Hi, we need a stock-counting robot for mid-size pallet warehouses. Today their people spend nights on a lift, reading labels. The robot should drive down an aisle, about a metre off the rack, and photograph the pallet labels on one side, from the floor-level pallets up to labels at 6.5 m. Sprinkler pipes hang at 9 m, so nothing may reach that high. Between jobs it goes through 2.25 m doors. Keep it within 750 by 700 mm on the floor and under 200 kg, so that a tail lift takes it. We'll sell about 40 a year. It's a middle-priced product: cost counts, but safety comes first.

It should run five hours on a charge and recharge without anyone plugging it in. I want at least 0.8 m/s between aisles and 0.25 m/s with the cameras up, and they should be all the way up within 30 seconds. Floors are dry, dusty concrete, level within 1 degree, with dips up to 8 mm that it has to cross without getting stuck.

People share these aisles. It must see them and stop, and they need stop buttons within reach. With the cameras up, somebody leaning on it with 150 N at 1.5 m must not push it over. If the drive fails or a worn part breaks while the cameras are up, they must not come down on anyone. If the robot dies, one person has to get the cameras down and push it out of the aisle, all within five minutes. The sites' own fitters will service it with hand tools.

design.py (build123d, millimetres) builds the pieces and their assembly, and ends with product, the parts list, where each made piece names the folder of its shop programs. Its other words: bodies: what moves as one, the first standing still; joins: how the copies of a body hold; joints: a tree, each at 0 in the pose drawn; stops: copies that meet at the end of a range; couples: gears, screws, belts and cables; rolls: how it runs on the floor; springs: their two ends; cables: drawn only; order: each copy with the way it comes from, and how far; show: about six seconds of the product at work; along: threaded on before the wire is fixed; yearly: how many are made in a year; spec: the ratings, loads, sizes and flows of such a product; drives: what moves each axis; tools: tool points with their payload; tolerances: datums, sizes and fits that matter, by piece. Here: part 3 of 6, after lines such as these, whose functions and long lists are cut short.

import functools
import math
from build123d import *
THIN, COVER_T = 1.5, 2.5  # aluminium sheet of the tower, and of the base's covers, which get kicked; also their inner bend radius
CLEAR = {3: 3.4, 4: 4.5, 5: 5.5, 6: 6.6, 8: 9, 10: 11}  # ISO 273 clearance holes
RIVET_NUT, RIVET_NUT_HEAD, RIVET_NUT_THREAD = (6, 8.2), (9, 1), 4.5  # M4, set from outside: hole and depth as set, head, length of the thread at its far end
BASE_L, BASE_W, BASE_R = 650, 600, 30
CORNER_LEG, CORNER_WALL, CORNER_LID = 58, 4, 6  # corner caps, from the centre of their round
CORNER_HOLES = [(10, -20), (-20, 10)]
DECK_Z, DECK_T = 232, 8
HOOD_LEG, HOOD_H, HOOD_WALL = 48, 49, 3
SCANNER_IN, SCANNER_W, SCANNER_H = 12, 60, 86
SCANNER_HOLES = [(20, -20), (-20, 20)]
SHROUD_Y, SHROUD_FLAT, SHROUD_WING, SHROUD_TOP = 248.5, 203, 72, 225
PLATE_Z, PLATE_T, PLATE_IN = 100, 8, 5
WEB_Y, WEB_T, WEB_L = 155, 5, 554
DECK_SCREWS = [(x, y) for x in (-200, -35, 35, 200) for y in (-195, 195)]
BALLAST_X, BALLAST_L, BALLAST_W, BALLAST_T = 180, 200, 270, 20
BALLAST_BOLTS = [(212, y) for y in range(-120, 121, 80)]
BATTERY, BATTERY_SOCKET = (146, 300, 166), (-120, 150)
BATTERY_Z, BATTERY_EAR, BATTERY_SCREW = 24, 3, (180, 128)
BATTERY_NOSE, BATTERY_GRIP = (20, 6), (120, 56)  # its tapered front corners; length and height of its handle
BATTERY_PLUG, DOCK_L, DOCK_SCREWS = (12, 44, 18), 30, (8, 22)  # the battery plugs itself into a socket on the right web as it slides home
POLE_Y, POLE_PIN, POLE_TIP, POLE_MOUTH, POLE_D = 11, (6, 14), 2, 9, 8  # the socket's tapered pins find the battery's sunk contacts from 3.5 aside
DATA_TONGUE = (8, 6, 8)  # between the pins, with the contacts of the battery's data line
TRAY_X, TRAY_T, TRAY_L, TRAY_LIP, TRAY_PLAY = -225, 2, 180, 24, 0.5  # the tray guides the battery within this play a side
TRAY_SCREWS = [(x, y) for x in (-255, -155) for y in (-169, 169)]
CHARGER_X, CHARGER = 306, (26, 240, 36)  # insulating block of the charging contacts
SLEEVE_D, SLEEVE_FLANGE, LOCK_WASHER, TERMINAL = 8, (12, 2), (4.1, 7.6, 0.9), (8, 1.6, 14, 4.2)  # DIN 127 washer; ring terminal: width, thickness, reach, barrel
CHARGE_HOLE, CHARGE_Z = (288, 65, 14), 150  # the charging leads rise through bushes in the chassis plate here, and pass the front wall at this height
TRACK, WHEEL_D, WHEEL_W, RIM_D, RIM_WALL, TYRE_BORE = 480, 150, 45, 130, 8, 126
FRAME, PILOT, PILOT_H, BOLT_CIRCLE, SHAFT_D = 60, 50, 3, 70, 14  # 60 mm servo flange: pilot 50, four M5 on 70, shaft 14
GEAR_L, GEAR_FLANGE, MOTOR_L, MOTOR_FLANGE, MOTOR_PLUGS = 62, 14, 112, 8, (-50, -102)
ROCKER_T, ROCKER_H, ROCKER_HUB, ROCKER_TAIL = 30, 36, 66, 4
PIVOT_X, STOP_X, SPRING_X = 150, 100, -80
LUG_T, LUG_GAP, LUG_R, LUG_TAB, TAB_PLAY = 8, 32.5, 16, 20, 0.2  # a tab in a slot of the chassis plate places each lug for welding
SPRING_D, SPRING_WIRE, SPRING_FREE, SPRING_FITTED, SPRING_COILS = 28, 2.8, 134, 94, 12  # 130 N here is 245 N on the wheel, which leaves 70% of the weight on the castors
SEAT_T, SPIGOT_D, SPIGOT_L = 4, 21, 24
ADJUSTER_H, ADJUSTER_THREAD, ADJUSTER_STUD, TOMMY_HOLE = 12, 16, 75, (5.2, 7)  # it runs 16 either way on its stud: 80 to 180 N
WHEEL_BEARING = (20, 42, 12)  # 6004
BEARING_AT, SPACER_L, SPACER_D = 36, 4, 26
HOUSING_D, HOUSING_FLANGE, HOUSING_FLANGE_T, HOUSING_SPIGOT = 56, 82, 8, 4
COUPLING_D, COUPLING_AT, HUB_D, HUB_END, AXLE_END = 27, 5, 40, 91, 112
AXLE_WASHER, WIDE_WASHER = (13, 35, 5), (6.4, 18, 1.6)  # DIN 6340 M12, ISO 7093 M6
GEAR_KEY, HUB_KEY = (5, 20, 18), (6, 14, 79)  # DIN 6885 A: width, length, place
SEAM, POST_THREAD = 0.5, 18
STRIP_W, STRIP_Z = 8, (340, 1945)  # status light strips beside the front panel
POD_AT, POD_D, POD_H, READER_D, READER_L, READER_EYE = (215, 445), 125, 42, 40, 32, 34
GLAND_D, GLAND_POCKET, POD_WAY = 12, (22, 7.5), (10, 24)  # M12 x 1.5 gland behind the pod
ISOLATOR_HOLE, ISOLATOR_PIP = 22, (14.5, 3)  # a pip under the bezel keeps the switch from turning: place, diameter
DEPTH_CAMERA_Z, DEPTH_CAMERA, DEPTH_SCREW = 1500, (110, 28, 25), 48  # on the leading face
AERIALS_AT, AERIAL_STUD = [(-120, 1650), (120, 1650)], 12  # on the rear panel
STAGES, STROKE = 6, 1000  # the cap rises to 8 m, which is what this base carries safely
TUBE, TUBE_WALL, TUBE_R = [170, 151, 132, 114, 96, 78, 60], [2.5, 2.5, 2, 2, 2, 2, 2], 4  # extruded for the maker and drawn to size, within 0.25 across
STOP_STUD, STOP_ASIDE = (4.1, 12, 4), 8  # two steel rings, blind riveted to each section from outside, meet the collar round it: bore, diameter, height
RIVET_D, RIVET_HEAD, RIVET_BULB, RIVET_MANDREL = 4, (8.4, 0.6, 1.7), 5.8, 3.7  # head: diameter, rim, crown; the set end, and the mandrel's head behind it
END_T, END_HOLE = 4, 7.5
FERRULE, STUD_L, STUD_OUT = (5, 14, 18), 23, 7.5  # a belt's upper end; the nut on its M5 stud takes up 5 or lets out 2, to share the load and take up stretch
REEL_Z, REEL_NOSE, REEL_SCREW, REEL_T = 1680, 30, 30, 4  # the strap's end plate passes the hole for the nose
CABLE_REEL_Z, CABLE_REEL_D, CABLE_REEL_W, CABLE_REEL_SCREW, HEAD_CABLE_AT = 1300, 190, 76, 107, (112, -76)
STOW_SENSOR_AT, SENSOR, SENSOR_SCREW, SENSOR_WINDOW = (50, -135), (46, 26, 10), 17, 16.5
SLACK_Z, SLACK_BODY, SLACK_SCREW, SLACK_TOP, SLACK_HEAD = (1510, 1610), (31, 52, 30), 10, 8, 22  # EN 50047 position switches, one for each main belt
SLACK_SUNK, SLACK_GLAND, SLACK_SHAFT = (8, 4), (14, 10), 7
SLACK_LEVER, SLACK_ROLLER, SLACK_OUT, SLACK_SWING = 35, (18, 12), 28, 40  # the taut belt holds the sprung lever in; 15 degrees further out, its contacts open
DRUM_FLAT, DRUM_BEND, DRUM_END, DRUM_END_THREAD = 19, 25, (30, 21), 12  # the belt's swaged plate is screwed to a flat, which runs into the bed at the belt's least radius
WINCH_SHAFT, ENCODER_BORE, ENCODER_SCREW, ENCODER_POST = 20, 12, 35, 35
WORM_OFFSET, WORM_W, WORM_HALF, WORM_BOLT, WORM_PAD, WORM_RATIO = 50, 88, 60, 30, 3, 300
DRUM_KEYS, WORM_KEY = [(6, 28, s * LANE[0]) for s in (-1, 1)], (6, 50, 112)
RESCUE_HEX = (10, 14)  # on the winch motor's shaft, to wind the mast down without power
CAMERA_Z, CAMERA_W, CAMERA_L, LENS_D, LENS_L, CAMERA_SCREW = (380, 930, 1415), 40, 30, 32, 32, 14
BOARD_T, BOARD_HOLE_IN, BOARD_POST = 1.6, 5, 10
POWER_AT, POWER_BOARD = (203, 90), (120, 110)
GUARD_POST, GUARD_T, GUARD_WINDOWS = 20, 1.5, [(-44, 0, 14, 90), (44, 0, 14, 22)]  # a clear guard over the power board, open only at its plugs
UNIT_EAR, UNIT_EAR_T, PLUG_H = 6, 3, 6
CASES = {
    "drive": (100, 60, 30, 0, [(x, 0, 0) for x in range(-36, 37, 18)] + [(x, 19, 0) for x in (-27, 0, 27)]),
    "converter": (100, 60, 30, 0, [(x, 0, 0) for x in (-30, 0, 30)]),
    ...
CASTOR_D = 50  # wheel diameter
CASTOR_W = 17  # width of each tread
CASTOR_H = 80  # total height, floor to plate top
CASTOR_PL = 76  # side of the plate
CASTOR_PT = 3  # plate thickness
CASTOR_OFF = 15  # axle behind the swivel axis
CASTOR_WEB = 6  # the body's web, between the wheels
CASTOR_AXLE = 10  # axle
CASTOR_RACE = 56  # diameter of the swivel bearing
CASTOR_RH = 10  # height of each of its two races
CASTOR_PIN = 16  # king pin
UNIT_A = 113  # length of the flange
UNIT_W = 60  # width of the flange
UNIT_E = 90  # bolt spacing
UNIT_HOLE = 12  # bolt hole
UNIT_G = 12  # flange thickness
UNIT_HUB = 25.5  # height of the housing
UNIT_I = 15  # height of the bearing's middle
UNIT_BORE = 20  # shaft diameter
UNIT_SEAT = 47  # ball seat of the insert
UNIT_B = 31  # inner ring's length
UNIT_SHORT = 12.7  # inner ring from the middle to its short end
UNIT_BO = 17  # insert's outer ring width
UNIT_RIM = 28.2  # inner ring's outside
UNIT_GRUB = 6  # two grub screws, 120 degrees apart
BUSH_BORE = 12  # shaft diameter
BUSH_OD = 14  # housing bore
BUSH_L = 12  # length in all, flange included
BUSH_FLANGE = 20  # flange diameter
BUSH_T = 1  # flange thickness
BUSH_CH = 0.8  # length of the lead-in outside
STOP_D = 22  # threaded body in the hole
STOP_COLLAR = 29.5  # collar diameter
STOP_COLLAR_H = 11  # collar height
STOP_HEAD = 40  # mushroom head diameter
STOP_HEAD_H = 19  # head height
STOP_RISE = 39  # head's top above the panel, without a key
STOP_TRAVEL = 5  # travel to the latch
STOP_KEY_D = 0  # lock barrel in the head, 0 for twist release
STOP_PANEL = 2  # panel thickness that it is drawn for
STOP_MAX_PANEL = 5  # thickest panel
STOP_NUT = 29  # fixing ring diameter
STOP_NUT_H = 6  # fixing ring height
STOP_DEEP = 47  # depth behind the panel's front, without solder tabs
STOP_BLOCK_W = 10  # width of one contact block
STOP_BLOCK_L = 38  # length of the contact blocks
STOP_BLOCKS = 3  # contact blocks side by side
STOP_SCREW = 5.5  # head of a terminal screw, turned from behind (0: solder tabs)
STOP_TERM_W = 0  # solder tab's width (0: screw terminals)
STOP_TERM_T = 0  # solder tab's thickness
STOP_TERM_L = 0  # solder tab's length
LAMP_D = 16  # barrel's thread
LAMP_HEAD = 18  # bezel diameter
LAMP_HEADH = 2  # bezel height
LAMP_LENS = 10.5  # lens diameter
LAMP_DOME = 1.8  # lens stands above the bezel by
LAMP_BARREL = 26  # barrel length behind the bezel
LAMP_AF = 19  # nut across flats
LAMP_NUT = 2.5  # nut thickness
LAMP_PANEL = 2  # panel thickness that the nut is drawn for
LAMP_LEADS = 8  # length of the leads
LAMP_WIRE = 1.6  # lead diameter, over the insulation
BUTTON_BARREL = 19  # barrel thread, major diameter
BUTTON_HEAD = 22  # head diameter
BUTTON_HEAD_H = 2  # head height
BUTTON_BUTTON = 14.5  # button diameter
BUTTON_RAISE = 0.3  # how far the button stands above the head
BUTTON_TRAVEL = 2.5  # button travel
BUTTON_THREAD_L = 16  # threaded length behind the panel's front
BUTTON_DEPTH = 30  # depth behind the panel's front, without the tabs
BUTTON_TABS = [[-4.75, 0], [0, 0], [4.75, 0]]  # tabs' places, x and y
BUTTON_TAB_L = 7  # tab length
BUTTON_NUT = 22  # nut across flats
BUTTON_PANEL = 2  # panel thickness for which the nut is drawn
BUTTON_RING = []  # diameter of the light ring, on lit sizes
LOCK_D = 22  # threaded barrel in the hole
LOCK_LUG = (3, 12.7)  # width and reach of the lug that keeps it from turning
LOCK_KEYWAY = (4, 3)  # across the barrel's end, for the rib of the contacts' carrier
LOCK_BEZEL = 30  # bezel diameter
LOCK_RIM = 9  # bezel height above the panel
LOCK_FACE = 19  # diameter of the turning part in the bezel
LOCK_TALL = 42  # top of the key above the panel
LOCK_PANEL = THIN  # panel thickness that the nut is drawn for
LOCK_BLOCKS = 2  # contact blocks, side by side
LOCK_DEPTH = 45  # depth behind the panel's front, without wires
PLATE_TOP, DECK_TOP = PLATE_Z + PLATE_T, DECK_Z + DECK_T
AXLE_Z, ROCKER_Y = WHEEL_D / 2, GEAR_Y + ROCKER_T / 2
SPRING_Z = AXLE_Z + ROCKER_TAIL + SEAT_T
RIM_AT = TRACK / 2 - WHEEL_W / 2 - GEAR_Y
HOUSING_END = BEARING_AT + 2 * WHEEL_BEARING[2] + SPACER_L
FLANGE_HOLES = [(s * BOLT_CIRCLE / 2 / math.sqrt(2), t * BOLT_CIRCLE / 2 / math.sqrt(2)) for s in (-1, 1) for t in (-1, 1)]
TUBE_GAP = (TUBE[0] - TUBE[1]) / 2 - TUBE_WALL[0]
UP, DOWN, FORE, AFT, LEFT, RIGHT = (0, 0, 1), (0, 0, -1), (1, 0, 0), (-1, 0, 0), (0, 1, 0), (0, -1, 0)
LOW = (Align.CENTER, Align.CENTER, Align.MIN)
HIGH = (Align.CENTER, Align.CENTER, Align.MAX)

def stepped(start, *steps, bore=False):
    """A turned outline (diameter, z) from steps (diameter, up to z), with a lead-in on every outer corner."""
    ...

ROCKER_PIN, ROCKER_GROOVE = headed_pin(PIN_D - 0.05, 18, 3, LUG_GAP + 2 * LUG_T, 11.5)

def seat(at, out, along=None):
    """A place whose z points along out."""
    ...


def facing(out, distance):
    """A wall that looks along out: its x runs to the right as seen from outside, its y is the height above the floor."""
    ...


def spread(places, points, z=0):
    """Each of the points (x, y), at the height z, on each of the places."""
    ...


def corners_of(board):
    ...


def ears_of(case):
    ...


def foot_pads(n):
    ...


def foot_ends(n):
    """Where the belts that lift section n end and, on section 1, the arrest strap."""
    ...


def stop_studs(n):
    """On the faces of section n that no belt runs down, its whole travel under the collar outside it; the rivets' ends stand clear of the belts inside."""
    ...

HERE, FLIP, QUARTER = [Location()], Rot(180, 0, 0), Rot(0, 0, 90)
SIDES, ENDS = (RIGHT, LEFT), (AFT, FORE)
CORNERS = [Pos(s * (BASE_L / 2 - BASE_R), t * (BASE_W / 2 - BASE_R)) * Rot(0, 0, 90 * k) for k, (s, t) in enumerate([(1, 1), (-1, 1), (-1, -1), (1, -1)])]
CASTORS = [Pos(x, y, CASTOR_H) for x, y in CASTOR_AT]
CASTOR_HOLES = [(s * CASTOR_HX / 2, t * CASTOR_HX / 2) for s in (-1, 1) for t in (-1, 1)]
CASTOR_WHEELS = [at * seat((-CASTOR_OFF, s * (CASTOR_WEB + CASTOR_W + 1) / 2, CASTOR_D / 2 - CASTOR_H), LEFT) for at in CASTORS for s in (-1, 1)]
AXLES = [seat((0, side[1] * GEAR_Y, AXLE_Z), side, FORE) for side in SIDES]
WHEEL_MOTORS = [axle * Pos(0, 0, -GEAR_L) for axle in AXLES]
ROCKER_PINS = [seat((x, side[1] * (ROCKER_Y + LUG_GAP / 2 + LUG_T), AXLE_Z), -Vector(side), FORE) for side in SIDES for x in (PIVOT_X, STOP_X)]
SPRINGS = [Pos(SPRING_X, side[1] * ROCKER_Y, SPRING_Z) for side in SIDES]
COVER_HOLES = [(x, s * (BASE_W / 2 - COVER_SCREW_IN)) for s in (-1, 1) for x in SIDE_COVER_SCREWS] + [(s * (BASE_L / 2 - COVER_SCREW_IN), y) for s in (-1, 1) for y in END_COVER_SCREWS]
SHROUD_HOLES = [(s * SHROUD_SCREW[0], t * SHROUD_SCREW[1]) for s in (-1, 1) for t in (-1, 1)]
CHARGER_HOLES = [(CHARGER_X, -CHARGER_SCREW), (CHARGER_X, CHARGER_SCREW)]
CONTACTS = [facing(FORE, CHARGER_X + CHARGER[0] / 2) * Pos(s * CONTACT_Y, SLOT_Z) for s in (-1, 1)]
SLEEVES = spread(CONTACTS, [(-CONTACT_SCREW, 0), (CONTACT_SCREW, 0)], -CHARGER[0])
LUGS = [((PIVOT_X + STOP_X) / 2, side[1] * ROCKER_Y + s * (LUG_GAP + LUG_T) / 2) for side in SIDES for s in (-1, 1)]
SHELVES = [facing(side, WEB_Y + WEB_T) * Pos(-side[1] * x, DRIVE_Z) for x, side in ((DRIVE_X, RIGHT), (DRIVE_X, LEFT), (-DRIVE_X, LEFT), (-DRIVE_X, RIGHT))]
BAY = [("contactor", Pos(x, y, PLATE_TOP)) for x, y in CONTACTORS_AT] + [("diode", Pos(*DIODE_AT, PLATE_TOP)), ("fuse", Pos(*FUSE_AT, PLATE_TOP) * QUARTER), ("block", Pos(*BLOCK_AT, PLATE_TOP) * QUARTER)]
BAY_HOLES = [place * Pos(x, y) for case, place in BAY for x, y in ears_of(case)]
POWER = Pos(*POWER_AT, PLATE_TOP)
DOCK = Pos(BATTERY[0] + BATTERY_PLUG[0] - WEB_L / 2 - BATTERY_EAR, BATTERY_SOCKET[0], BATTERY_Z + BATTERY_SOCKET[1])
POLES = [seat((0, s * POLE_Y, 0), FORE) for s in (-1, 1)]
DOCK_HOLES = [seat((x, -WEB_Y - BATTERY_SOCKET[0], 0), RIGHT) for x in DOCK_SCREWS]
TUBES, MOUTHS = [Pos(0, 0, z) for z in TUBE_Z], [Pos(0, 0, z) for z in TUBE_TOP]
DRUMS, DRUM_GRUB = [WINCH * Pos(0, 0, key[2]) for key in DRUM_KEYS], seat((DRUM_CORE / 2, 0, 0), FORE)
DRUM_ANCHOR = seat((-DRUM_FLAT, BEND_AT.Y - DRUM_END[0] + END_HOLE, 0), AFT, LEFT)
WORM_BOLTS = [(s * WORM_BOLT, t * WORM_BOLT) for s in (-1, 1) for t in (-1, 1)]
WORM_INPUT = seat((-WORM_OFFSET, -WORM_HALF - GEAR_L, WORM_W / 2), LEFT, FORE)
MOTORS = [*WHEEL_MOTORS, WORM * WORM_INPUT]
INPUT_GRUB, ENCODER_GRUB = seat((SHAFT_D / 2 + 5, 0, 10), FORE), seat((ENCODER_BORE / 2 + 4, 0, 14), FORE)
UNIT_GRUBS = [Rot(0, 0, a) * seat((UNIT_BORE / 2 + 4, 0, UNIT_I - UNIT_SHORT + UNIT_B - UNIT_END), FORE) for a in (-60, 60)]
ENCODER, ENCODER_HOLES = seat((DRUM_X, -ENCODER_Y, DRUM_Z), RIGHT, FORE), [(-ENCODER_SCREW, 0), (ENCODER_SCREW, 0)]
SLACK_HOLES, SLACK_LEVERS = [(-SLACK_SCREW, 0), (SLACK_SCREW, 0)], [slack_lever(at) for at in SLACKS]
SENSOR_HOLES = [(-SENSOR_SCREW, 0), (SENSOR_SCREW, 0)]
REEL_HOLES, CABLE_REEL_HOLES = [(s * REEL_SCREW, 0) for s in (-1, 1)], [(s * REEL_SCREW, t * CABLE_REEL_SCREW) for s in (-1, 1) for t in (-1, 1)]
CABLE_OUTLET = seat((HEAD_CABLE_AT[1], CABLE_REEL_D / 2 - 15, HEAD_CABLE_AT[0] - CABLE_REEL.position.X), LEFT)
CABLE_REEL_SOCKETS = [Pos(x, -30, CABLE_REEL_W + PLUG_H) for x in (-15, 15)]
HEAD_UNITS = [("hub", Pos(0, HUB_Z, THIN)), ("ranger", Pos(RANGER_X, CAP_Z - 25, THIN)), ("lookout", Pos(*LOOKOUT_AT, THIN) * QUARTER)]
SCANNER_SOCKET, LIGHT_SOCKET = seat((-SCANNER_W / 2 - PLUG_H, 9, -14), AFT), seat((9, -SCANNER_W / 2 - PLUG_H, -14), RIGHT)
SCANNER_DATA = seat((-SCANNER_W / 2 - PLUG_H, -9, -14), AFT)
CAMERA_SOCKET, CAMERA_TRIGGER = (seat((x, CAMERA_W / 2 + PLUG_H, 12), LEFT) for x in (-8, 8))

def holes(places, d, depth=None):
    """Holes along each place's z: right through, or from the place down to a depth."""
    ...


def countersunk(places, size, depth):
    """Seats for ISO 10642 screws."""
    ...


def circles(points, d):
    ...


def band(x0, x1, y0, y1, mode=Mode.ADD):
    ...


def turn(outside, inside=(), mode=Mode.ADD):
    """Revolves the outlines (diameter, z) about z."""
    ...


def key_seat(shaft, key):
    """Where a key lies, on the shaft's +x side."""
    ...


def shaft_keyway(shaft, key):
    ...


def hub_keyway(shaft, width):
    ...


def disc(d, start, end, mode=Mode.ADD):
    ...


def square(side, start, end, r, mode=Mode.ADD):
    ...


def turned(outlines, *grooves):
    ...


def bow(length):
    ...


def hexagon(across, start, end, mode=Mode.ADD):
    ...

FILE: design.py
def make_rivet_nut():
    """As set in the fixed section's wall."""
    (hole, depth), (head, head_t), wall = RIVET_NUT, RIVET_NUT_HEAD, TUBE_WALL[0]
    with BuildPart() as nut:
        disc(head, 0, head_t)
        disc(hole, -depth, 0)
        disc(1.35 * hole, -wall - 1.2, -wall)  # the folded neck
        holes(HERE, 4)
        disc(4.7, RIVET_NUT_THREAD - depth, head_t, Mode.SUBTRACT)
    return nut.part


def make_blind_rivet(wall):
    """As set through a stop stud and a tube's wall; body and mandrel as one."""
    (head, rim, crown), back = RIVET_HEAD, -STOP_STUD[2] - wall
    tail = [(0.6 * RIVET_MANDREL, back - 1.4 * RIVET_D), (RIVET_MANDREL, back - 1.2 * RIVET_D), (RIVET_MANDREL, back - RIVET_D), (1.08 * RIVET_D, back - RIVET_D), (RIVET_BULB, back - 0.4 * RIVET_D), (RIVET_BULB, back)]
    return turned([tail + [(RIVET_D, back), (RIVET_D, 0), (head, 0), (head, rim), (0.64 * head, 0.8 * crown), (0.3 * head, crown)]])


def make_gland():
    with BuildPart() as gland:
        turn([(GLAND_D, -8), (GLAND_D, 5.5), (16.8, 5.5), (16.8, 16), (GLAND_D, 22)])
        hexagon(15, 0, 3.5)
        holes(HERE, 6.5)
    return gland.part


def make_insert():
    with BuildPart() as insert:
        disc(5, -6, 0)
        holes(HERE, 4)
    return insert.part


def make_dowel(d, length):
    with BuildPart() as dowel:
        turn([(0.8 * d, 0), (d, 0.1 * d), (d, length - 0.1 * d), (0.8 * d, length)])
    return dowel.part


def make_adjuster_stud():
    with BuildPart() as stud:
        turn(stepped(-ADJUSTER_STUD, (10, 0)))
    return stud.part


def make_needle_bearing(bearing):
    """Cup, needles and seals as one."""
    bore, outside, width = bearing
    return turned((stepped(-width / 2, (outside, width / 2)), [(bore + 0.04, -width / 2), (bore + 0.04, width / 2)]))


def make_ring_terminal():
    """The lead leaves along +x."""
    width, t, reach, barrel = TERMINAL
    with BuildPart() as terminal:
        with BuildSketch():
            SlotCenterPoint((reach / 4, 0), (0, 0), width)
            circles([(0, 0)], 4.3)
        extrude(amount=t)
        with Locations(seat((reach / 2, 0, barrel / 2), FORE)):
            Cylinder(barrel / 2 - 0.05, reach / 2, align=LOW)
    return terminal.part


def make_lead_bush(hole, length):
    return turned(([(hole, -length), (hole, 0), (hole + 3, 0), (hole + 3, 1.5)], stepped(-length, (hole - 3, 1.5), bore=True)))


def make_key(key):
    with BuildPart() as bar:
        with BuildSketch():
            SlotOverall(key[1], key[0])
        extrude(amount=key[0])
    return bar.part


def make_bearing_rings(bearing):
    bore, outside, width = bearing
    middle = bore + 0.32 * (outside - bore)
    inner = [(middle, 0), (middle, width)], stepped(0, (bore, width), bore=True)
    return turned(inner), turned((stepped(0, (outside, width)), [(middle + 0.2, 0), (middle + 0.2, width)]))


def make_circlip(groove_d, lug):
    """DIN 471, 1 thick."""
    with BuildPart() as clip:
        with BuildSketch():
            with Locations((0, 0.35)):
                Circle(groove_d / 2 + 1.45)
            band(-5, 5, -groove_d / 2 - lug + 0.6, -groove_d / 3)
            circles([(0, 0)], groove_d)
            band(-1.5, 1.5, -groove_d, 0, Mode.SUBTRACT)
            circles([(s * 3.2, -groove_d / 2 - 0.9) for s in (-1, 1)], 1.5)
        extrude(amount=1)
    return clip.part


def make_tyre():
    """Its bore is drawn as it is before it is stretched onto the rim."""
    with BuildPart() as tyre:
        disc(WHEEL_D, RIM_AT, RIM_AT + WHEEL_W)
        fillet(tyre.edges().filter_by(GeomType.CIRCLE), 4)
        holes(HERE, TYRE_BORE)
    return tyre.part


def make_motor(open_end=False):
    """Servo motor: the flange's face on z = 0, then stator, brake and encoder cap; both plugs look along +x."""
    with BuildPart() as motor:
        square(FRAME, -MOTOR_FLANGE, 0, 5)
        disc(PILOT, 0, PILOT_H)
        for start, end, side in ((-MOTOR_FLANGE, -62, FRAME), (-62, -92, FRAME - 2), (-92, -MOTOR_L, FRAME - 6)):
            with BuildSketch(Plane.XY.offset(end)):
                Rectangle(side, side)
                Rectangle(FRAME, FRAME, rotation=45, mode=Mode.INTERSECT)
            extrude(amount=start - end)
        for z in MOTOR_PLUGS:
            with Locations(seat((FRAME / 2 - 4, 0, z), FORE)):
                Cylinder(7, 12, align=LOW)
        disc(31, -60.5, -10.5, Mode.SUBTRACT)
        disc(SHAFT_D + 0.1, -MOTOR_L if open_end else -100.5, PILOT_H, Mode.SUBTRACT)
        disc(45, -80.5, -74.5, Mode.SUBTRACT)
        holes(spread(HERE, FLANGE_HOLES), CLEAR[5], MOTOR_FLANGE)
    return motor.part


def make_motor_rotor(open_end=False):
    with BuildPart() as rotor:
        disc(SHAFT_D, -100, 25)
        disc(30, -60, -11)  # magnets
        disc(44, -80, -75)  # brake disc
        if open_end:
            hexagon(RESCUE_HEX[0], -MOTOR_L - RESCUE_HEX[1], -100)
    return rotor.part


def motor_adapter():
    """A planetary stage's housing, from the motor's face at z = 0."""
    square(FRAME, 0, GEAR_FLANGE, 5)
    disc(FRAME - 2, GEAR_FLANGE, GEAR_L)
    disc(PILOT, 0, PILOT_H + 0.5, Mode.SUBTRACT)
    disc(24.2, 0, 36, Mode.SUBTRACT)
    holes(spread(HERE, FLANGE_HOLES, GEAR_FLANGE), 5, GEAR_FLANGE)
    holes([INPUT_GRUB * Pos(0, 0, 20)], 6, 24)  # for the key


def make_gearbox():
    with BuildPart() as case:
        motor_adapter()
        square(FRAME, GEAR_L - GEAR_FLANGE, GEAR_L, 5)
        disc(PILOT, GEAR_L, GEAR_L + PILOT_H)
        disc(45, 30, 50.3, Mode.SUBTRACT)
        holes(HERE, SHAFT_D + 0.1)
        holes(spread(HERE, FLANGE_HOLES, GEAR_L), 5, GEAR_FLANGE)
    return case.part


def make_gearbox_input():
    with BuildPart() as hub:
        disc(24, 5, 30)
        disc(10, 30, 44)  # sun
        disc(SHAFT_D, 5, 26, Mode.SUBTRACT)
        holes([INPUT_GRUB], 4, 7)
    return hub.part


def make_gearbox_output():
    with BuildPart() as shaft:
        disc(44, 30.3, 50)  # carrier and planets
        disc(11, 30, 44.5, Mode.SUBTRACT)
        disc(SHAFT_D, 50, GEAR_L + 30)
        shaft_keyway(SHAFT_D, (*GEAR_KEY[:2], GEAR_L + GEAR_KEY[2]))
    return shaft.part


def make_worm_case():
    """Size 50 worm box with a planetary first stage; the output lies along z, its mounting face on z = 0."""
    with BuildPart() as adapter:
        motor_adapter()
    with BuildPart() as case:
        with BuildSketch(Plane.XY.offset(WORM_PAD)):
            with Locations((-12, 0)):
                RectangleRounded(2 * WORM_HALF + 24, 2 * WORM_HALF, 16)
        extrude(amount=WORM_W - WORM_PAD)
        square(2 * WORM_BOLT + 17, 0, WORM_PAD, 8)  # machined mounting face
        with Locations(*[(x, 0, WORM_W) for x in range(-70, -30, 10)]):  # cooling ribs
            Box(5, 90, 6, align=HIGH, mode=Mode.SUBTRACT)
        add(WORM_INPUT * adapter.part)
        holes([WORM_INPUT * FLIP], 24.2, GEAR_L + WORM_HALF + 45.5)
        holes(HERE, 35.1)
        disc(77, WORM_W / 2 - 12.3, WORM_W / 2 + 12.3, Mode.SUBTRACT)
        holes([place * FLIP for place in spread(HERE, WORM_BOLTS)], 8, 16)
    return case.part


def make_worm():
    with BuildPart() as worm:
        disc(24, 5, 40)
        disc(22, 40, GEAR_L + WORM_HALF + 45)
        disc(SHAFT_D, 5, 26, Mode.SUBTRACT)
        holes([INPUT_GRUB], 4, 7)
    return worm.part


def make_worm_wheel():
    with BuildPart() as wheel:
        disc(35, 1, WORM_W)
        disc(76, WORM_W / 2 - 12, WORM_W / 2 + 12)
        holes(HERE, WINCH_SHAFT)
        hub_keyway(WINCH_SHAFT, WORM_KEY[0])
    return wheel.part


def make_encoder():
    with BuildPart() as encoder:
        with BuildSketch():
            SlotOverall(2 * ENCODER_SCREW + 14, 30)  # stator coupling
        extrude(amount=2)
        disc(58, 2, 38)
        with Locations(seat((0, 26, 26), LEFT)):
            Cylinder(7, 12, align=LOW)
        disc(20.2, 0, 24.3, Mode.SUBTRACT)
        holes([ENCODER_GRUB * Pos(0, 0, 20)], 6, 24)  # for the key
        holes(spread(HERE, ENCODER_HOLES), CLEAR[4])
    return encoder.part


def make_encoder_hub():
    with BuildPart() as hub:
        disc(20, 1, 24)
        holes(HERE, ENCODER_BORE)
        holes([ENCODER_GRUB], 4, 6)
    return hub.part


def make_belt_end(size, screws):
    """Origin between its screws; the belt leaves along +x."""
    with BuildPart() as end:
        with BuildSketch():
            with Locations((size[0] / 2 - END_HOLE, 0)):
                RectangleRounded(*size, 2)
        extrude(amount=END_T)
        countersunk(spread(HERE, screws, END_T), 5, END_T)
    return end.part


def make_drum_belt_end():
    """Origin on its screw; the belt leaves along +x."""
    with BuildPart() as end:
        with BuildSketch():
            with Locations((DRUM_END[0] / 2 - END_HOLE, 0)):
                RectangleRounded(*DRUM_END, 2)
            circles([(0, 0)], CLEAR[6])
        extrude(amount=END_T)
    return end.part


def make_belt_stud():
    """Origin on its nut's face; the belt leaves upward."""
    with BuildPart() as stud:
        disc(5, -STUD_OUT, STUD_L - STUD_OUT)
        with Locations((0, 0, STUD_L - STUD_OUT)):
            Box(*FERRULE, align=LOW)
    return stud.part


def make_reel():
    """Locks by speed if the winch lets go; its nose turns the strap down into the gap between the first two sections."""
    with BuildPart() as reel:
        with BuildSketch():
            RectangleRounded(2 * REEL_SCREW + 16, 60, 5)
            circles(REEL_HOLES, CLEAR[5])
        extrude(amount=REEL_T)
        with Locations(seat((0, 0, 34), FORE)):
            Cylinder(32, 40)
        with Locations((0, 0, REEL_T)):
            Box(40, 50, 30, align=LOW)
        disc(REEL_NOSE, -TUBE_WALL[0] - TUBE_GAP + 2, 0)
    return reel.part


def make_cable_reel():
    """Drum, spring and slip ring turn inside its case; the cable leaves upward."""
    with BuildPart() as reel:
        with BuildSketch():
            RectangleRounded(2 * REEL_SCREW + 16, 2 * CABLE_REEL_SCREW + 16, 5)
            circles(CABLE_REEL_HOLES, CLEAR[4])
        extrude(amount=REEL_T)
        turn(stepped(REEL_T, (CABLE_REEL_D, 50), (130, CABLE_REEL_W)))
        with Locations(CABLE_OUTLET):
            Cylinder(9, 40, align=HIGH)
        for socket in CABLE_REEL_SOCKETS:
            round_socket(socket)
    return reel.part


def make_sensor():
    with BuildPart() as sensor:
        Box(*SENSOR, align=LOW)
        chamfer(sensor.edges().filter_by(Axis.Z), 2)
        holes(spread(HERE, SENSOR_HOLES), CLEAR[4])
    return sensor.part


def make_slack_switch():
    """Origin between its screws; the head stands above them, and the cable leaves downward."""
    width, length, depth = SLACK_BODY
    with BuildPart() as switch:
        with BuildSketch():
            band(-width / 2, width / 2, SLACK_TOP - length, SLACK_TOP)
        extrude(amount=depth)
        chamfer(switch.edges().group_by(Axis.Z)[-1], 1)
        with Locations(seat((0, SLACK_TOP - length, depth / 2), RIGHT)):
            Cylinder(SLACK_GLAND[0] / 2, SLACK_GLAND[1], align=LOW)
        with Locations((0, SLACK_TOP + SLACK_HEAD / 2, depth / 2)):
            Box(SLACK_HEAD, SLACK_HEAD, SLACK_HEAD)
        holes([seat((0, SLACK_TOP + SLACK_HEAD / 2, depth / 2), FORE)], SLACK_SHAFT + 0.1)
        holes(spread(HERE, SLACK_HOLES), CLEAR[4])
        holes(spread(HERE, SLACK_HOLES, depth), *SLACK_SUNK)
    return switch.part


def make_slack_lever():
    """Shaft, lever and roller as one."""
    arm = SLACK_OUT - SLACK_ROLLER[1] / 2
    with BuildPart() as lever:
        disc(SLACK_SHAFT, -SLACK_HEAD / 2, arm)
        with BuildSketch(Plane.XY.offset(arm)):
            SlotCenterPoint((SLACK_LEVER / 2, 0), (0, 0), 12)
        extrude(amount=-4)
        with Locations((SLACK_LEVER, 0, SLACK_OUT)):
            Cylinder(SLACK_ROLLER[0] / 2, SLACK_ROLLER[1])
    return lever.part


def round_socket(place):
    """An M12 socket that ends at the place."""
    with Locations(place):
        Cylinder(6, PLUG_H + 1, align=HIGH)


def corner_unit(socket):
    square(SCANNER_W, 3 - HOOD_H, 0, 14)
    round_socket(socket)
    holes(spread(HERE, SCANNER_HOLES), 4, 12)


def make_scanner():
    """Hangs under the deck, so that its beam sweeps the gap."""
    with BuildPart() as scanner:
        corner_unit(SCANNER_SOCKET)
        round_socket(SCANNER_DATA)
        turn([(46, -SCANNER_H), (50, 4 - SCANNER_H), (58, 3 - HOOD_H)])
    return scanner.part


def make_corner_light():
    with BuildPart() as light:
        corner_unit(LIGHT_SOCKET)
        disc(56, -HOOD_H - 6, 3 - HOOD_H)
    return light.part


def make_battery():
    """The origin is the middle of its bottom's rear edge; two ears hold it in the bay."""
    length, width, height = BATTERY
    handle, mouth = bow(BATTERY_GRIP[0]), Pos(length + BATTERY_PLUG[0], *BATTERY_SOCKET)
    with BuildPart() as battery:
        Box(*BATTERY, align=(Align.MIN, Align.CENTER, Align.MIN))
        fillet(battery.edges().filter_by(Axis.X), 4)
        for s in (-1, 1):
            with BuildSketch():
                Polygon(*[(length - BATTERY_NOSE[0], s * width / 2), (length, s * (width / 2 - BATTERY_NOSE[1])), (length, s * width / 2)][::s], align=None)
            extrude(amount=height, mode=Mode.SUBTRACT)
        with BuildSketch(Plane.YZ):
            band(-BATTERY_SCREW[0] - 10, BATTERY_SCREW[0] + 10, PLATE_TOP + 2 - BATTERY_Z, height)
            circles([(s * BATTERY_SCREW[0], BATTERY_SCREW[1] - BATTERY_Z) for s in (-1, 1)], CLEAR[5])
        extrude(amount=BATTERY_EAR)
        with Locations(mouth):  # blind-mate plug, whose live contacts lie sunk
            Box(*BATTERY_PLUG, align=(Align.MAX, Align.CENTER, Align.CENTER))
            Box(*[side + 1 for side in DATA_TONGUE], align=(Align.MAX, Align.CENTER, Align.CENTER), mode=Mode.SUBTRACT)
        with Locations(*[mouth * pole for pole in POLES]):
            CounterSinkHole(POLE_PIN[0] / 2, POLE_MOUTH / 2, POLE_PIN[1] + 2, 60)
        add(seat((0, 0, BATTERY_GRIP[1]), AFT, LEFT) * handle)
    return battery.part


def make_battery_socket():
    with BuildPart() as socket:
        with BuildSketch():
            band(0, DOCK_L, -WEB_Y - BATTERY_SOCKET[0], BATTERY_PLUG[1] / 2)
        extrude(amount=BATTERY_PLUG[2] / 2, both=True)
        Box(*DATA_TONGUE, align=(Align.MAX, Align.CENTER, Align.CENTER))
        chamfer(socket.edges().group_by(Axis.X)[0], 1.5)
        holes(DOCK_HOLES, 4, 10)
        holes(POLES, POLE_D)
    return socket.part


def make_socket_contact():
    with BuildPart() as contact:
        turn([(POLE_TIP, -POLE_PIN[1]), (POLE_PIN[0], 4 - POLE_PIN[1]), (POLE_PIN[0], 0), (POLE_D, 0), (POLE_D, DOCK_L)])
    return contact.part


def sockets(case):
    """Places at the mouths of a unit's plugs."""
    _, width, height, _, plugs = CASES[case]
    return [seat((x, side * (width / 2 + PLUG_H), height / 2), (0, side, 0), FORE) if side else Pos(x, y, height + PLUG_H) for x, y, side in plugs]


@functools.cache
def make_case(case):
    length, width, height, fins, _ = CASES[case]
    with BuildPart() as unit:
        Box(length, width, height, align=LOW)
        chamfer(unit.edges().group_by(Axis.Z)[-1], 1.5)
        if fins:
            with Locations((0, 0, height)), GridLocations(0, width / (fins + 1), 1, fins):
                Box(length, 8, 12, align=HIGH, mode=Mode.SUBTRACT)
        with BuildSketch():
            RectangleRounded(length + 2 * UNIT_EAR + 10, min(width - 4, 30), 3)
        extrude(amount=UNIT_EAR_T)
        holes(spread(HERE, ears_of(case)), CLEAR[3 if case in dict(HEAD_UNITS) else 4])
        with Locations(*sockets(case)):
            Box(11, 9, PLUG_H, align=HIGH)
    return unit.part


def make_camera():
    with BuildPart() as camera:
        square(CAMERA_W, 0, CAMERA_L, 4)
        round_socket(CAMERA_SOCKET)
        round_socket(CAMERA_TRIGGER)
        disc(25.4, CAMERA_L, CAMERA_L + 4)  # C-mount, 1"-32
        turn(stepped(CAMERA_L + 4, (LENS_D - 2, CAMERA_L + 12), (LENS_D, CAMERA_L + 20), (LENS_D - 2, CAMERA_L + LENS_L)))
        disc(LENS_D - 8, CAMERA_L + LENS_L - 2, CAMERA_L + LENS_L, Mode.SUBTRACT)
        holes([Pos(s * CAMERA_SCREW, -s * CAMERA_SCREW) * FLIP for s in (-1, 1)], 3, 8)
    return camera.part


def make_depth_camera():
    with BuildPart() as camera:
        with BuildSketch():
            RectangleRounded(*DEPTH_CAMERA[:2], 8)
        extrude(amount=-DEPTH_CAMERA[2])
        holes([Pos(x, 0) for x in (-26, 0, 26)], 12, 1.5)
        holes([Pos(s * DEPTH_SCREW, 0) for s in (-1, 1)], 4, 10)
    return camera.part


def make_reader():
    with BuildPart() as reader:
        turn([(READER_D, 0), (READER_D, READER_L + 0.2), (READER_EYE - 0.6, READER_L + 3.5), (READER_EYE - 0.6, POD_H - 2)])
        disc(18, POD_H - 4, POD_H, Mode.SUBTRACT)
    return reader.part


def make_light_strip():
    with BuildPart() as strip:
        Box(STRIP_W - 2 * SEAM, STRIP_Z[1] - STRIP_Z[0] - 2 * SEAM, THIN, align=LOW)
    return strip.part


def make_aerial():
    with BuildPart() as aerial:
        disc(50, 0, 16)
        fillet(aerial.edges().group_by(Axis.Z)[-1], 8)
        disc(AERIAL_STUD, -14, 0)
    return aerial.part


def make_isolator():
    with BuildPart() as body:
        disc(ISOLATOR_HOLE, -THIN, 10)
        disc(10.2, 0, 10, Mode.SUBTRACT)
        square(50, -THIN - 36, -THIN, 6)
        with Locations((ISOLATOR_PIP[0], 0, -THIN)):
            Cylinder(ISOLATOR_PIP[1] / 2, THIN - 0.2, align=LOW)
        with Locations(*[(0, s * 14, -THIN - 36) for s in (-1, 1)]):  # M8 studs
            Cylinder(4, 8, align=HIGH)
    return body.part


def make_isolator_knob():
    with BuildPart() as knob:
        disc(10, 0.1, 10.2)
        disc(30, 10.2, 13)
        with Locations((0, 0, 13)):
            Box(10, 34, 11, align=LOW)
    return knob.part


def make_post(d, across, length):
    """Hexagon standoff, male and female."""
    with BuildPart() as post:
        hexagon(across, 0, length)
        disc(d, -6, 0)
        disc(d, length - 8, length, Mode.SUBTRACT)
    return post.part


def make_castor_plate():
    with BuildPart() as plate:
        square(CASTOR_PL, -CASTOR_PT, 0, 6)
        holes(spread(HERE, CASTOR_HOLES), CLEAR[8])
        disc(CASTOR_RACE - 4, -CASTOR_PT - CASTOR_RH, -CASTOR_PT)  # upper ball race
        disc(CASTOR_PIN, -CASTOR_PT - 2 * CASTOR_RH + 2, -CASTOR_PT)
    return plate.part


def make_castor_fork():
    """The lower race, and a web that carries the axle between the wheels."""
    top, axle = -CASTOR_PT - CASTOR_RH, CASTOR_D / 2 - CASTOR_H
    with BuildPart() as fork:
        with BuildSketch(Plane.XZ):
            with Locations((-CASTOR_OFF, axle)):
                Circle(CASTOR_AXLE)
            with Locations((0, top - CASTOR_RH / 2)):
                Rectangle(CASTOR_RACE - 8, CASTOR_RH)
            make_hull()
        extrude(amount=CASTOR_WEB / 2, both=True)
        disc(CASTOR_RACE, top - CASTOR_RH, top)
        disc(CASTOR_PIN + 0.1, top - CASTOR_RH + 1.9, top, Mode.SUBTRACT)
        with Locations(seat((-CASTOR_OFF, 0, axle), LEFT)):
            Cylinder(CASTOR_AXLE / 2, CASTOR_WEB + 2 * CASTOR_W + 1)
    return fork.part


def make_castor_wheel():
    with BuildPart() as wheel:
        Cylinder(CASTOR_D / 2, CASTOR_W)
        fillet(wheel.edges().filter_by(GeomType.CIRCLE), 3)
        for s in (-1, 1):
            disc(0.7 * CASTOR_D, s * (CASTOR_W / 2 - 1), s * CASTOR_W, Mode.SUBTRACT)  # the rim lies in from the tread
        holes(HERE, CASTOR_AXLE + 0.1)
    return wheel.part


def make_unit_housing():
    with BuildPart() as housing:
        with BuildSketch():
            Circle(UNIT_W / 2)
            with Locations((-UNIT_E / 2, 0), (UNIT_E / 2, 0)):
                Circle((UNIT_A - UNIT_E) / 2)
            make_hull()
        extrude(amount=UNIT_G)
        fillet(housing.edges().group_by(Axis.Z)[-1], 1.5)
        with Locations((0, 0, UNIT_G)):
            Cone(UNIT_W / 2 - 2, 0.46 * UNIT_W, UNIT_HUB - UNIT_G, align=(Align.CENTER, Align.CENTER, Align.MIN))
        with Locations(Pos(0, 0, (UNIT_G + UNIT_HUB) / 2 + 1) * Rot(0, 0, -50) * Rot(0, 90, 0)):  # the grease nipple
            Cylinder(3.5, UNIT_W / 2 + 4, align=(Align.CENTER, Align.CENTER, Align.MIN))
            Cylinder(2.2, UNIT_W / 2 + 8, align=(Align.CENTER, Align.CENTER, Align.MIN))
        with Locations((0, 0, UNIT_I)):
            Sphere(UNIT_SEAT / 2 + 0.05, mode=Mode.SUBTRACT)  # the insert swivels in this seat
        with Locations((0, 0, UNIT_I / 2)):
            Box(UNIT_SEAT + 0.1, UNIT_BO + 0.6, UNIT_I, mode=Mode.SUBTRACT)  # the insert goes in here, turned on edge
        Cylinder(0.43 * UNIT_W, 0.7 * UNIT_G, mode=Mode.SUBTRACT)  # the back is hollow
        with Locations((-UNIT_E / 2, 0), (UNIT_E / 2, 0)):
            Cylinder(UNIT_HOLE / 2, 3 * UNIT_G, mode=Mode.SUBTRACT)
    return housing.part


def make_unit_outer_ring():
    with BuildPart() as ring:
        Sphere(UNIT_SEAT / 2)
        Cylinder(UNIT_SEAT, UNIT_BO, mode=Mode.INTERSECT)
        Cylinder(UNIT_RIM / 2 + 0.05, UNIT_BO, mode=Mode.SUBTRACT)
        with Locations((0, 0, -UNIT_BO / 2), (0, 0, UNIT_BO / 2)):
            Cylinder(0.2 * UNIT_RIM + 0.3 * UNIT_SEAT, 2.4, mode=Mode.SUBTRACT)  # the seals lie a little deep
    return Pos(0, 0, UNIT_I) * ring.part


def make_unit_inner_ring():
    with BuildPart() as ring:
        disc(UNIT_RIM, UNIT_I - UNIT_SHORT, UNIT_I - UNIT_SHORT + UNIT_B)
        chamfer(ring.edges().filter_by(GeomType.CIRCLE), 0.6)
        holes(HERE, UNIT_BORE)
        holes([at * Pos(0, 0, 1) for at in UNIT_GRUBS], UNIT_GRUB, 7)
    return ring.part


def make_bush_bush():
    with BuildPart() as bush:
        with Locations((0, 0, BUSH_T - BUSH_L)):
            Cylinder(BUSH_OD / 2, BUSH_L, align=(Align.CENTER, Align.CENTER, Align.MIN))
        chamfer(bush.edges().filter_by(GeomType.CIRCLE).sort_by(Axis.Z)[0], BUSH_CH, BUSH_CH * math.tan(math.radians(30)), reference=bush.faces().filter_by(GeomType.CYLINDER)[0])
        Cylinder(BUSH_FLANGE / 2, BUSH_T, align=(Align.CENTER, Align.CENTER, Align.MIN))
        Cylinder(BUSH_BORE / 2, 3 * BUSH_L, mode=Mode.SUBTRACT)
        rims = bush.edges().filter_by(GeomType.CIRCLE)
        chamfer(rims.group_by(Axis.Z)[-1].sort_by(SortBy.RADIUS)[0], 0.3 * BUSH_T)
        fillet(rims.group_by(Axis.Z)[-1].sort_by(SortBy.RADIUS)[-1], 0.2 * BUSH_T)
    return bush.part


def make_stop_body():
    with BuildPart() as body:
        Cylinder(STOP_COLLAR / 2, STOP_COLLAR_H, align=(Align.CENTER, Align.CENTER, Align.MIN))
        fillet(body.edges().group_by(Axis.Z)[-1], 1.2)
        Cylinder(STOP_D / 2, STOP_MAX_PANEL + STOP_NUT_H + 2, rotation=(180, 0, 0), align=(Align.CENTER, Align.CENTER, Align.MIN))
        with Locations((0, 0, STOP_COLLAR_H)):
            Cylinder(0.41 * STOP_D + 0.15, 2 * STOP_TRAVEL + 2, mode=Mode.SUBTRACT)  # the head's stem slides here
    return body.part


def make_stop_head():
    with BuildPart() as head:
        with Locations((0, 0, STOP_RISE - STOP_HEAD_H / 2)):
            Cylinder(STOP_HEAD / 2, STOP_HEAD_H)
        fillet(head.edges().group_by(Axis.Z)[-1], 0.5 * STOP_HEAD_H)
        fillet(head.edges().group_by(Axis.Z)[0], 1.5)
        with Locations((0, 0, STOP_COLLAR_H - 0.8)):
            Cylinder(0.41 * STOP_D, STOP_RISE - STOP_COLLAR_H - 2, align=(Align.CENTER, Align.CENTER, Align.MIN))
        if STOP_KEY_D:
            with Locations((0, 0, STOP_RISE - 1)):
                Cylinder(STOP_KEY_D / 2, 5, align=(Align.CENTER, Align.CENTER, Align.MIN))
            with Locations((0, 0, STOP_RISE + 4)):
                Box(2, 0.55 * STOP_KEY_D, 6, mode=Mode.SUBTRACT)  # keyway
        else:
            with BuildSketch(Plane.XY.offset(STOP_RISE)):  # arrows that show the way to turn
                for a in (0, 120, 240):
                    SlotArc(CenterArc((0, 0), 0.19 * STOP_HEAD, a, 60), 0.035 * STOP_HEAD)
                    with Locations(Location((0.19 * STOP_HEAD * math.cos(math.radians(a)), 0.19 * STOP_HEAD * math.sin(math.radians(a)), 0), (0, 0, a + 30))):
                        RegularPolygon(0.07 * STOP_HEAD, 3)
            extrude(amount=-0.7, mode=Mode.SUBTRACT)
    return head.part


def make_stop_nut():
    with BuildPart() as nut:
        with Locations((0, 0, -STOP_PANEL - STOP_NUT_H / 2)):
            Cylinder(STOP_NUT / 2, STOP_NUT_H)
            with PolarLocations(STOP_NUT / 2, 12):
                Cylinder(0.05 * STOP_NUT, STOP_NUT_H, mode=Mode.SUBTRACT)
            Cylinder(STOP_D / 2, STOP_NUT_H, mode=Mode.SUBTRACT)
    return nut.part


def make_stop_contacts():
    top = -STOP_MAX_PANEL - STOP_NUT_H - 2
    with BuildPart() as contacts:
        with Locations((0, 0, top - 3)):
            Box(STOP_COLLAR, STOP_COLLAR, 6)  # coupling on the body's end
        fillet(contacts.edges().filter_by(Axis.Z), 2)
        with Locations((0, 0, (top - 6 - STOP_DEEP) / 2)):
            with GridLocations(STOP_BLOCK_W, 0, STOP_BLOCKS, 1):
                Box(STOP_BLOCK_W - 0.3, STOP_BLOCK_L, STOP_DEEP + top - 6)
        if STOP_SCREW:
            with GridLocations(STOP_BLOCK_W, STOP_BLOCK_L, STOP_BLOCKS, 2):
                with Locations((0, 0, 8 - STOP_DEEP)):
                    Box(4.5, 12, 4.5, mode=Mode.SUBTRACT)  # the wire goes in at the block's end
            with GridLocations(STOP_BLOCK_W, STOP_BLOCK_L - 10, STOP_BLOCKS, 2):
                with Locations((0, 0, -STOP_DEEP)):
                    Cylinder(STOP_SCREW / 2 + 0.5, 6, mode=Mode.SUBTRACT)
                with Locations((0, 0, 2.2 - STOP_DEEP)):
                    Cylinder(STOP_SCREW / 2, 2.4)  # terminal screw, sunk
                with Locations((0, 0, 1 - STOP_DEEP)):
                    Box(STOP_SCREW, 1, 1.6, mode=Mode.SUBTRACT)
        else:
            with Locations((0, 0, -STOP_DEEP - STOP_TERM_L / 2)):
                with GridLocations(STOP_BLOCK_W, STOP_BLOCK_L - 1.6 * STOP_TERM_W, STOP_BLOCKS, 2):
                    Box(STOP_TERM_W, STOP_TERM_T, STOP_TERM_L)
    return contacts.part


def make_lamp_bezel():
    with BuildPart() as bezel:
        Cylinder(LAMP_HEAD / 2, LAMP_HEADH, align=(Align.CENTER, Align.CENTER, Align.MIN))
        chamfer(bezel.edges().group_by(Axis.Z)[-1], 0.35 * LAMP_HEADH)
        Cylinder(LAMP_D / 2, LAMP_BARREL, align=(Align.CENTER, Align.CENTER, Align.MAX))
        chamfer(bezel.edges().group_by(Axis.Z)[0], 0.4)
        with Locations((0, 0, LAMP_HEADH)):
            Cylinder(LAMP_LENS / 2, LAMP_HEADH + 2, align=(Align.CENTER, Align.CENTER, Align.MAX), mode=Mode.SUBTRACT)
        with Locations((-LAMP_D / 5, 0, -LAMP_BARREL), (LAMP_D / 5, 0, -LAMP_BARREL)):  # its two leads
            Cylinder(LAMP_WIRE / 2, LAMP_LEADS, align=HIGH)
    return bezel.part


def make_lamp_lens():
    with BuildPart() as lens:
        with Locations((0, 0, -2)):
            Cylinder(LAMP_LENS / 2, LAMP_HEADH + LAMP_DOME + 2, align=(Align.CENTER, Align.CENTER, Align.MIN))
        fillet(lens.edges().group_by(Axis.Z)[-1], 0.95 * LAMP_DOME)
    return lens.part


def make_lamp_nut():
    with BuildPart() as nut:
        with BuildSketch(Plane.XY.offset(-LAMP_PANEL - LAMP_NUT)):
            RegularPolygon(LAMP_AF / 2, 6, major_radius=False)
            Circle(LAMP_D / 2 + 0.03, mode=Mode.SUBTRACT)
        extrude(amount=LAMP_NUT)
    return nut.part

def make_button_body():
    with BuildPart() as body:
        with Locations((0, 0, BUTTON_HEAD_H / 2)):
            Cylinder(BUTTON_HEAD / 2, BUTTON_HEAD_H)
        chamfer(body.edges().sort_by(Axis.Z)[-1], 0.8)
        with Locations((0, 0, -BUTTON_THREAD_L / 2)):
            Cylinder(BUTTON_BARREL / 2, BUTTON_THREAD_L)
        with Locations((0, 0, -BUTTON_DEPTH / 2)):
            Cylinder(BUTTON_BARREL / 2 - 1, BUTTON_DEPTH)  # plastic switch block
        with Locations(*[(x, y, -BUTTON_DEPTH - BUTTON_TAB_L / 2) for x, y in BUTTON_TABS]):
            Box(0.5, 2.2 if BUTTON_BARREL < 14 else 2.8, BUTTON_TAB_L)
        with Locations(*[Location((x, y, -BUTTON_DEPTH - BUTTON_TAB_L + 2), (0, 90, 0)) for x, y in BUTTON_TABS]):
            Cylinder(0.6, 1, mode=Mode.SUBTRACT)
        for ring in BUTTON_RING:  # light ring round the button
            with Locations((0, 0, BUTTON_HEAD_H)):
                Cylinder(ring / 2, 0.5, mode=Mode.SUBTRACT)
        with Locations((0, 0, BUTTON_HEAD_H - 2.6 - BUTTON_TRAVEL)):
            Cylinder(BUTTON_BUTTON / 2 + 0.1, 9, align=(Align.CENTER, Align.CENTER, Align.MIN), mode=Mode.SUBTRACT)
    return body.part


def make_button_button():
    with BuildPart() as button:
        with Locations((0, 0, BUTTON_HEAD_H - 2.5)):
            Cylinder(BUTTON_BUTTON / 2, 2.5 + BUTTON_RAISE, align=(Align.CENTER, Align.CENTER, Align.MIN))
        fillet(button.edges().sort_by(Axis.Z)[-1], 0.25)
    return button.part


def make_button_nut():
    with BuildPart() as nut:
        with BuildSketch(Plane.XY.offset(-BUTTON_PANEL)):
            RegularPolygon(BUTTON_NUT / 2, 6, major_radius=False)
            Circle(BUTTON_BARREL / 2 + 0.04, mode=Mode.SUBTRACT)
        extrude(amount=-3)
    return nut.part


def make_lock_head():
    with BuildPart() as head:
        with Locations((0, 0, LOCK_RIM / 2)):
            Cylinder(LOCK_BEZEL / 2, LOCK_RIM)
        chamfer(head.edges().group_by(Axis.Z)[-1], 1.5)
        with Locations((0, 0, -8)):
            Cylinder(LOCK_D / 2, 16)  # M22 barrel through the panel
        with Locations((0, LOCK_LUG[1] - 1.2, -0.4 * LOCK_PANEL)):
            Box(LOCK_LUG[0], 2.4, 0.8 * LOCK_PANEL)  # lug that sits in the hole's notch
        with Locations((0, 0, LOCK_RIM / 2 + 1)):
            Cylinder(LOCK_FACE / 2 + 0.15, LOCK_RIM - 2, mode=Mode.SUBTRACT)  # pocket for the turning part
        with Locations((0, 0, -9)):
            Cylinder(8, 14, mode=Mode.SUBTRACT)
        with Locations((0, 0, -16)):
            Box(LOCK_KEYWAY[0] + 0.1, LOCK_D, LOCK_KEYWAY[1], align=LOW, mode=Mode.SUBTRACT)
    return head.part


def make_lock_nut():
    with BuildPart() as nut:
        with Locations((0, 0, -LOCK_PANEL - 2.5)):
            Cylinder(14.3, 5)
            Cylinder(LOCK_D / 2, 5, mode=Mode.SUBTRACT)
            with PolarLocations(14.6, 12):
                Cylinder(1.2, 5, mode=Mode.SUBTRACT)  # grips for the ring spanner
    return nut.part


def make_lock_key():
    """The lock's barrel with the key in it."""
    with BuildPart() as lock:
        with Locations((0, 0, LOCK_RIM / 2 + 1.75)):
            Cylinder(LOCK_FACE / 2, LOCK_RIM - 0.5)
        chamfer(lock.edges().group_by(Axis.Z)[-1], 0.6)
        with Locations((0, 0, (LOCK_RIM + LOCK_TALL) / 2 - 6)):
            Box(2, 8, LOCK_TALL - LOCK_RIM - 12)  # the key's blade
        with BuildSketch(Plane.YZ):
            with Locations((0, LOCK_TALL - 10)):
                RectangleRounded(24, 20, 7)
            with Locations((0, LOCK_TALL - 5)):
                Circle(2.5, mode=Mode.SUBTRACT)  # for a key ring
        extrude(amount=1, both=True)
    return lock.part


def make_lock_contacts():
    deep = LOCK_DEPTH - 20
    with BuildPart() as block:
        with Locations((0, 0, -16)):
            Box(30, 34, 8)  # carrier, clamped on the barrel
        with Locations((0, 0, -14)):
            Cylinder(LOCK_D / 2 + 0.05, 4, mode=Mode.SUBTRACT)
        with Locations((0, 0, -16)):
            Box(LOCK_KEYWAY[0], LOCK_D + 1, LOCK_KEYWAY[1], align=LOW)
        with Locations((0, 0, -20 - deep / 2)):
            with GridLocations(20, 1, LOCK_BLOCKS, 1):
                Box(9.8, 40, deep)
        with Locations((0, 0, -LOCK_DEPTH)):
            with GridLocations(20, 30, LOCK_BLOCKS, 2):
                Cylinder(3.3, 8, mode=Mode.SUBTRACT)
        with Locations((0, 0, -LOCK_DEPTH + 3)):
            with GridLocations(20, 30, LOCK_BLOCKS, 2):
                Cylinder(2.9, 2)  # terminal screws
                with Locations((0, 0, -1)):
                    Box(5, 0.8, 1.2, mode=Mode.SUBTRACT)
        with Locations((0, 0, -LOCK_DEPTH + 8)):
            with GridLocations(20, 40, LOCK_BLOCKS, 2):
                Box(5, 8, 4, mode=Mode.SUBTRACT)  # wire entries
    return block.part


# Where every copy stands
MOVING = range(1, STAGES + 1)
SIDE_COVERS, END_COVERS = [facing(side, BASE_W / 2 - COVER_T) for side in SIDES], [facing(end, BASE_L / 2 - COVER_T) for end in ENDS]
WHEEL_BEARINGS = [at * Pos(0, 0, z) for at in AXLES for z in (BEARING_AT, HOUSING_END - WHEEL_BEARING[2])]
MAIN_ENDS, FOOT_ENDS = [TUBES[1] * at for at in foot_ends(1)], [TUBES[n] * at for n in MOVING[1:] for at in foot_ends(n)]
FOOT_PADS = [TUBES[n] * at for n in MOVING for at in foot_pads(n)]
STOP_STUDS = [TUBES[n] * at for n in MOVING for at in stop_studs(n)]
DRUM_ANCHORS = [at * DRUM_ANCHOR for at in DRUMS]
TERMINALS = [at * Pos(0, 0, -SLEEVE_FLANGE[1]) * FLIP * Rot(0, 0, -90) for at in SLEEVES]
LOCK_WASHERS = [at * Pos(0, 0, TERMINAL[1] * (k in (1, 2))) for k, at in enumerate(TERMINALS)]  # the inner screws take the leads
AT = {
    # Chassis
    "Chassis plate": [Pos(0, 0, PLATE_Z)],
    "Chassis web": [facing(side, WEB_Y) for side in SIDES],
    "Rocker lug": [seat((0, y, AXLE_Z), RIGHT, FORE) for _, y in LUGS],
    "Ballast": [Pos(BALLAST_X, 0, PLATE_Z - k * BALLAST_T) for k in (1, 2)],
    "Ballast bolt": [at * FLIP for at in spread(HERE, BALLAST_BOLTS, PLATE_Z - 2 * BALLAST_T - 1.6)],
    "Ballast washer": [at * FLIP for at in spread(HERE, BALLAST_BOLTS, PLATE_Z - 2 * BALLAST_T)],
    "Castor block": CASTORS,
    "Castor plate": CASTORS,
    "Castor fork": CASTORS,
    "Castor wheel": CASTOR_WHEELS,
    "Castor screw": [at * FLIP for at in spread(CASTORS, CASTOR_HOLES, -CASTOR_PT)],
    "Battery tray": [Pos(TRAY_X, 0, BATTERY_Z - TRAY_T)],
    "Tray screw": [at * FLIP for at in spread(HERE, TRAY_SCREWS, PLATE_Z - TRAY_T)],
    "Battery": [Pos(-WEB_L / 2 - BATTERY_EAR, 0, BATTERY_Z)],
    "Battery socket": [DOCK],
    "Socket contact": [DOCK * pole for pole in POLES],
    "Socket screw": [DOCK * at * Pos(0, 0, WEB_T) for at in DOCK_HOLES],
    "Battery screw": spread([facing(AFT, WEB_L / 2 + BATTERY_EAR), facing(FORE, WEB_L / 2 + THIN)], [(s * BATTERY_SCREW[0], BATTERY_SCREW[1]) for s in (-1, 1)]),
    "Front wall": [facing(FORE, WEB_L / 2)],
    "Charger block": [Pos(CHARGER_X, 0, PLATE_Z)],
    "Charger washer": [at * FLIP for at in spread(HERE, CHARGER_HOLES, PLATE_Z - CHARGER[2])],
    "Charger screw": [at * FLIP for at in spread(HERE, CHARGER_HOLES, PLATE_Z - CHARGER[2] - WIDE_WASHER[2])],
    "Charging contact": CONTACTS,
    "Contact sleeve": SLEEVES,
    "Ring terminal": TERMINALS[1:3],
    "Contact washer": LOCK_WASHERS,
    "Contact screw": [at * Pos(0, 0, LOCK_WASHER[2]) for at in LOCK_WASHERS],
    "Lead bush": [Pos(CHARGE_HOLE[0], s * CHARGE_HOLE[1], PLATE_TOP) for s in (-1, 1)],
    # Wheel drives, right and left
    "Rocker": [seat((0, side[1] * ROCKER_Y, AXLE_Z), RIGHT, FORE) for side in SIDES],
    "Rocker bush": [seat((PIVOT_X, side[1] * ROCKER_Y + s * ROCKER_T / 2, AXLE_Z), (0, s, 0)) for side in SIDES for s in (-1, 1)],
    "Rocker pin": ROCKER_PINS,
    "Rocker clip": [at * Pos(0, 0, ROCKER_GROOVE[1]) for at in ROCKER_PINS],
    "Stop sleeve": [at * Pos(0, 0, LUG_T + (LUG_GAP - ROCKER_T) / 2) for at in ROCKER_PINS[1::2]],
    "Spring seat": [at * Pos(0, 0, -SEAT_T) for at in SPRINGS],
    "Seat washer": [at * Pos(0, 0, SPIGOT_L) for at in SPRINGS],
    "Seat screw": [at * Pos(0, 0, SPIGOT_L + WIDE_WASHER[2]) for at in SPRINGS],
    "Rocker spring": SPRINGS,
    "Spring adjuster": [at * Pos(0, 0, SPRING_FITTED) for at in SPRINGS],
    "Adjuster stud": [at * Pos(0, 0, DECK_Z - SPRING_Z) for at in SPRINGS],
    "Adjuster nut": [at * place for at in SPRINGS for place in (Pos(0, 0, DECK_Z - WEB_T - SPRING_Z) * FLIP, Pos(0, 0, SPRING_FITTED + ADJUSTER_H))],
    "Gearbox": WHEEL_MOTORS,
    "Gearbox input": WHEEL_MOTORS,
    "Gearbox output": WHEEL_MOTORS,
    "Gearbox key": [at * key_seat(SHAFT_D, GEAR_KEY) for at in AXLES],
    "Motor": WHEEL_MOTORS,
    "Motor rotor": WHEEL_MOTORS,
    "Input grub": [at * INPUT_GRUB for at in MOTORS],
    "Motor screw": [at * FLIP for at in spread(MOTORS, FLANGE_HOLES, -MOTOR_FLANGE)],
    "Bearing housing": AXLES,
    "Housing screw": spread(AXLES, FLANGE_HOLES, ROCKER_T + HOUSING_FLANGE_T),
    "Wheel bearing inner": WHEEL_BEARINGS,
    "Wheel bearing outer": WHEEL_BEARINGS,
    "Axle": AXLES,
    "Axle spacer": [at * Pos(0, 0, WHEEL_BEARING[2]) for at in WHEEL_BEARINGS],
    "Wheel key": [at * key_seat(WHEEL_BEARING[0], HUB_KEY) for at in AXLES],
    "Wheel": AXLES,
    "Tyre": AXLES,
    "Axle washer": [at * Pos(0, 0, HUB_END) for at in AXLES],
    "Axle nut": [at * Pos(0, 0, HUB_END + AXLE_WASHER[2]) for at in AXLES],
    # Electrics in the base
    "Motor drive": SHELVES[:3],
    "Converter": SHELVES[3:],
    "Contactor": [at for _, at in BAY[:2]],
    "Charge diode": [BAY[2][1]],
    "Main fuse": [BAY[3][1]],
    "Terminal block": [BAY[4][1]],
    "Unit screw": [at * Pos(0, 0, UNIT_EAR_T) for at in spread(SHELVES, ears_of("drive")) + BAY_HOLES],
    "Board post": spread([POWER], corners_of(POWER_BOARD)),
    "Power board": [POWER * Pos(0, 0, BOARD_POST)],
    "Guard post": spread([POWER], corners_of(POWER_BOARD), BOARD_POST + BOARD_T),
    "Board guard": [POWER * Pos(0, 0, BOARD_POST + BOARD_T + GUARD_POST)],
    "Board screw": spread([POWER], corners_of(POWER_BOARD), BOARD_POST + BOARD_T + GUARD_POST + GUARD_T),
    # Covers of the base
    "Shroud": [facing(side, SHROUD_Y) for side in SIDES],
    "Side cover": SIDE_COVERS,
    "End cover": END_COVERS,
    "Side skirt": SIDE_COVERS,
    "End skirt": END_COVERS,
    "Cover screw": spread(HERE, SHROUD_HOLES, PLATE_TOP + THIN) + spread(HERE, COVER_HOLES, PLATE_TOP + COVER_T),
    "Corner cap": CORNERS,
    "Corner screw": spread(CORNERS, CORNER_HOLES, PLATE_TOP + CORNER_LID),
    "Deck": [Pos(0, 0, DECK_Z)],
    "Deck nut": [at * FLIP for at in spread(HERE, sorted(DECK_SCREWS, key=lambda p: p[1]), DECK_Z - WEB_T)],
    "Deck screw": spread(HERE, DECK_SCREWS, DECK_TOP),
    "Side fascia": [Pos(0, s * BASE_W / 2, DECK_Z) * Rot(0, 0, 90 + 90 * s) for s in (-1, 1)],
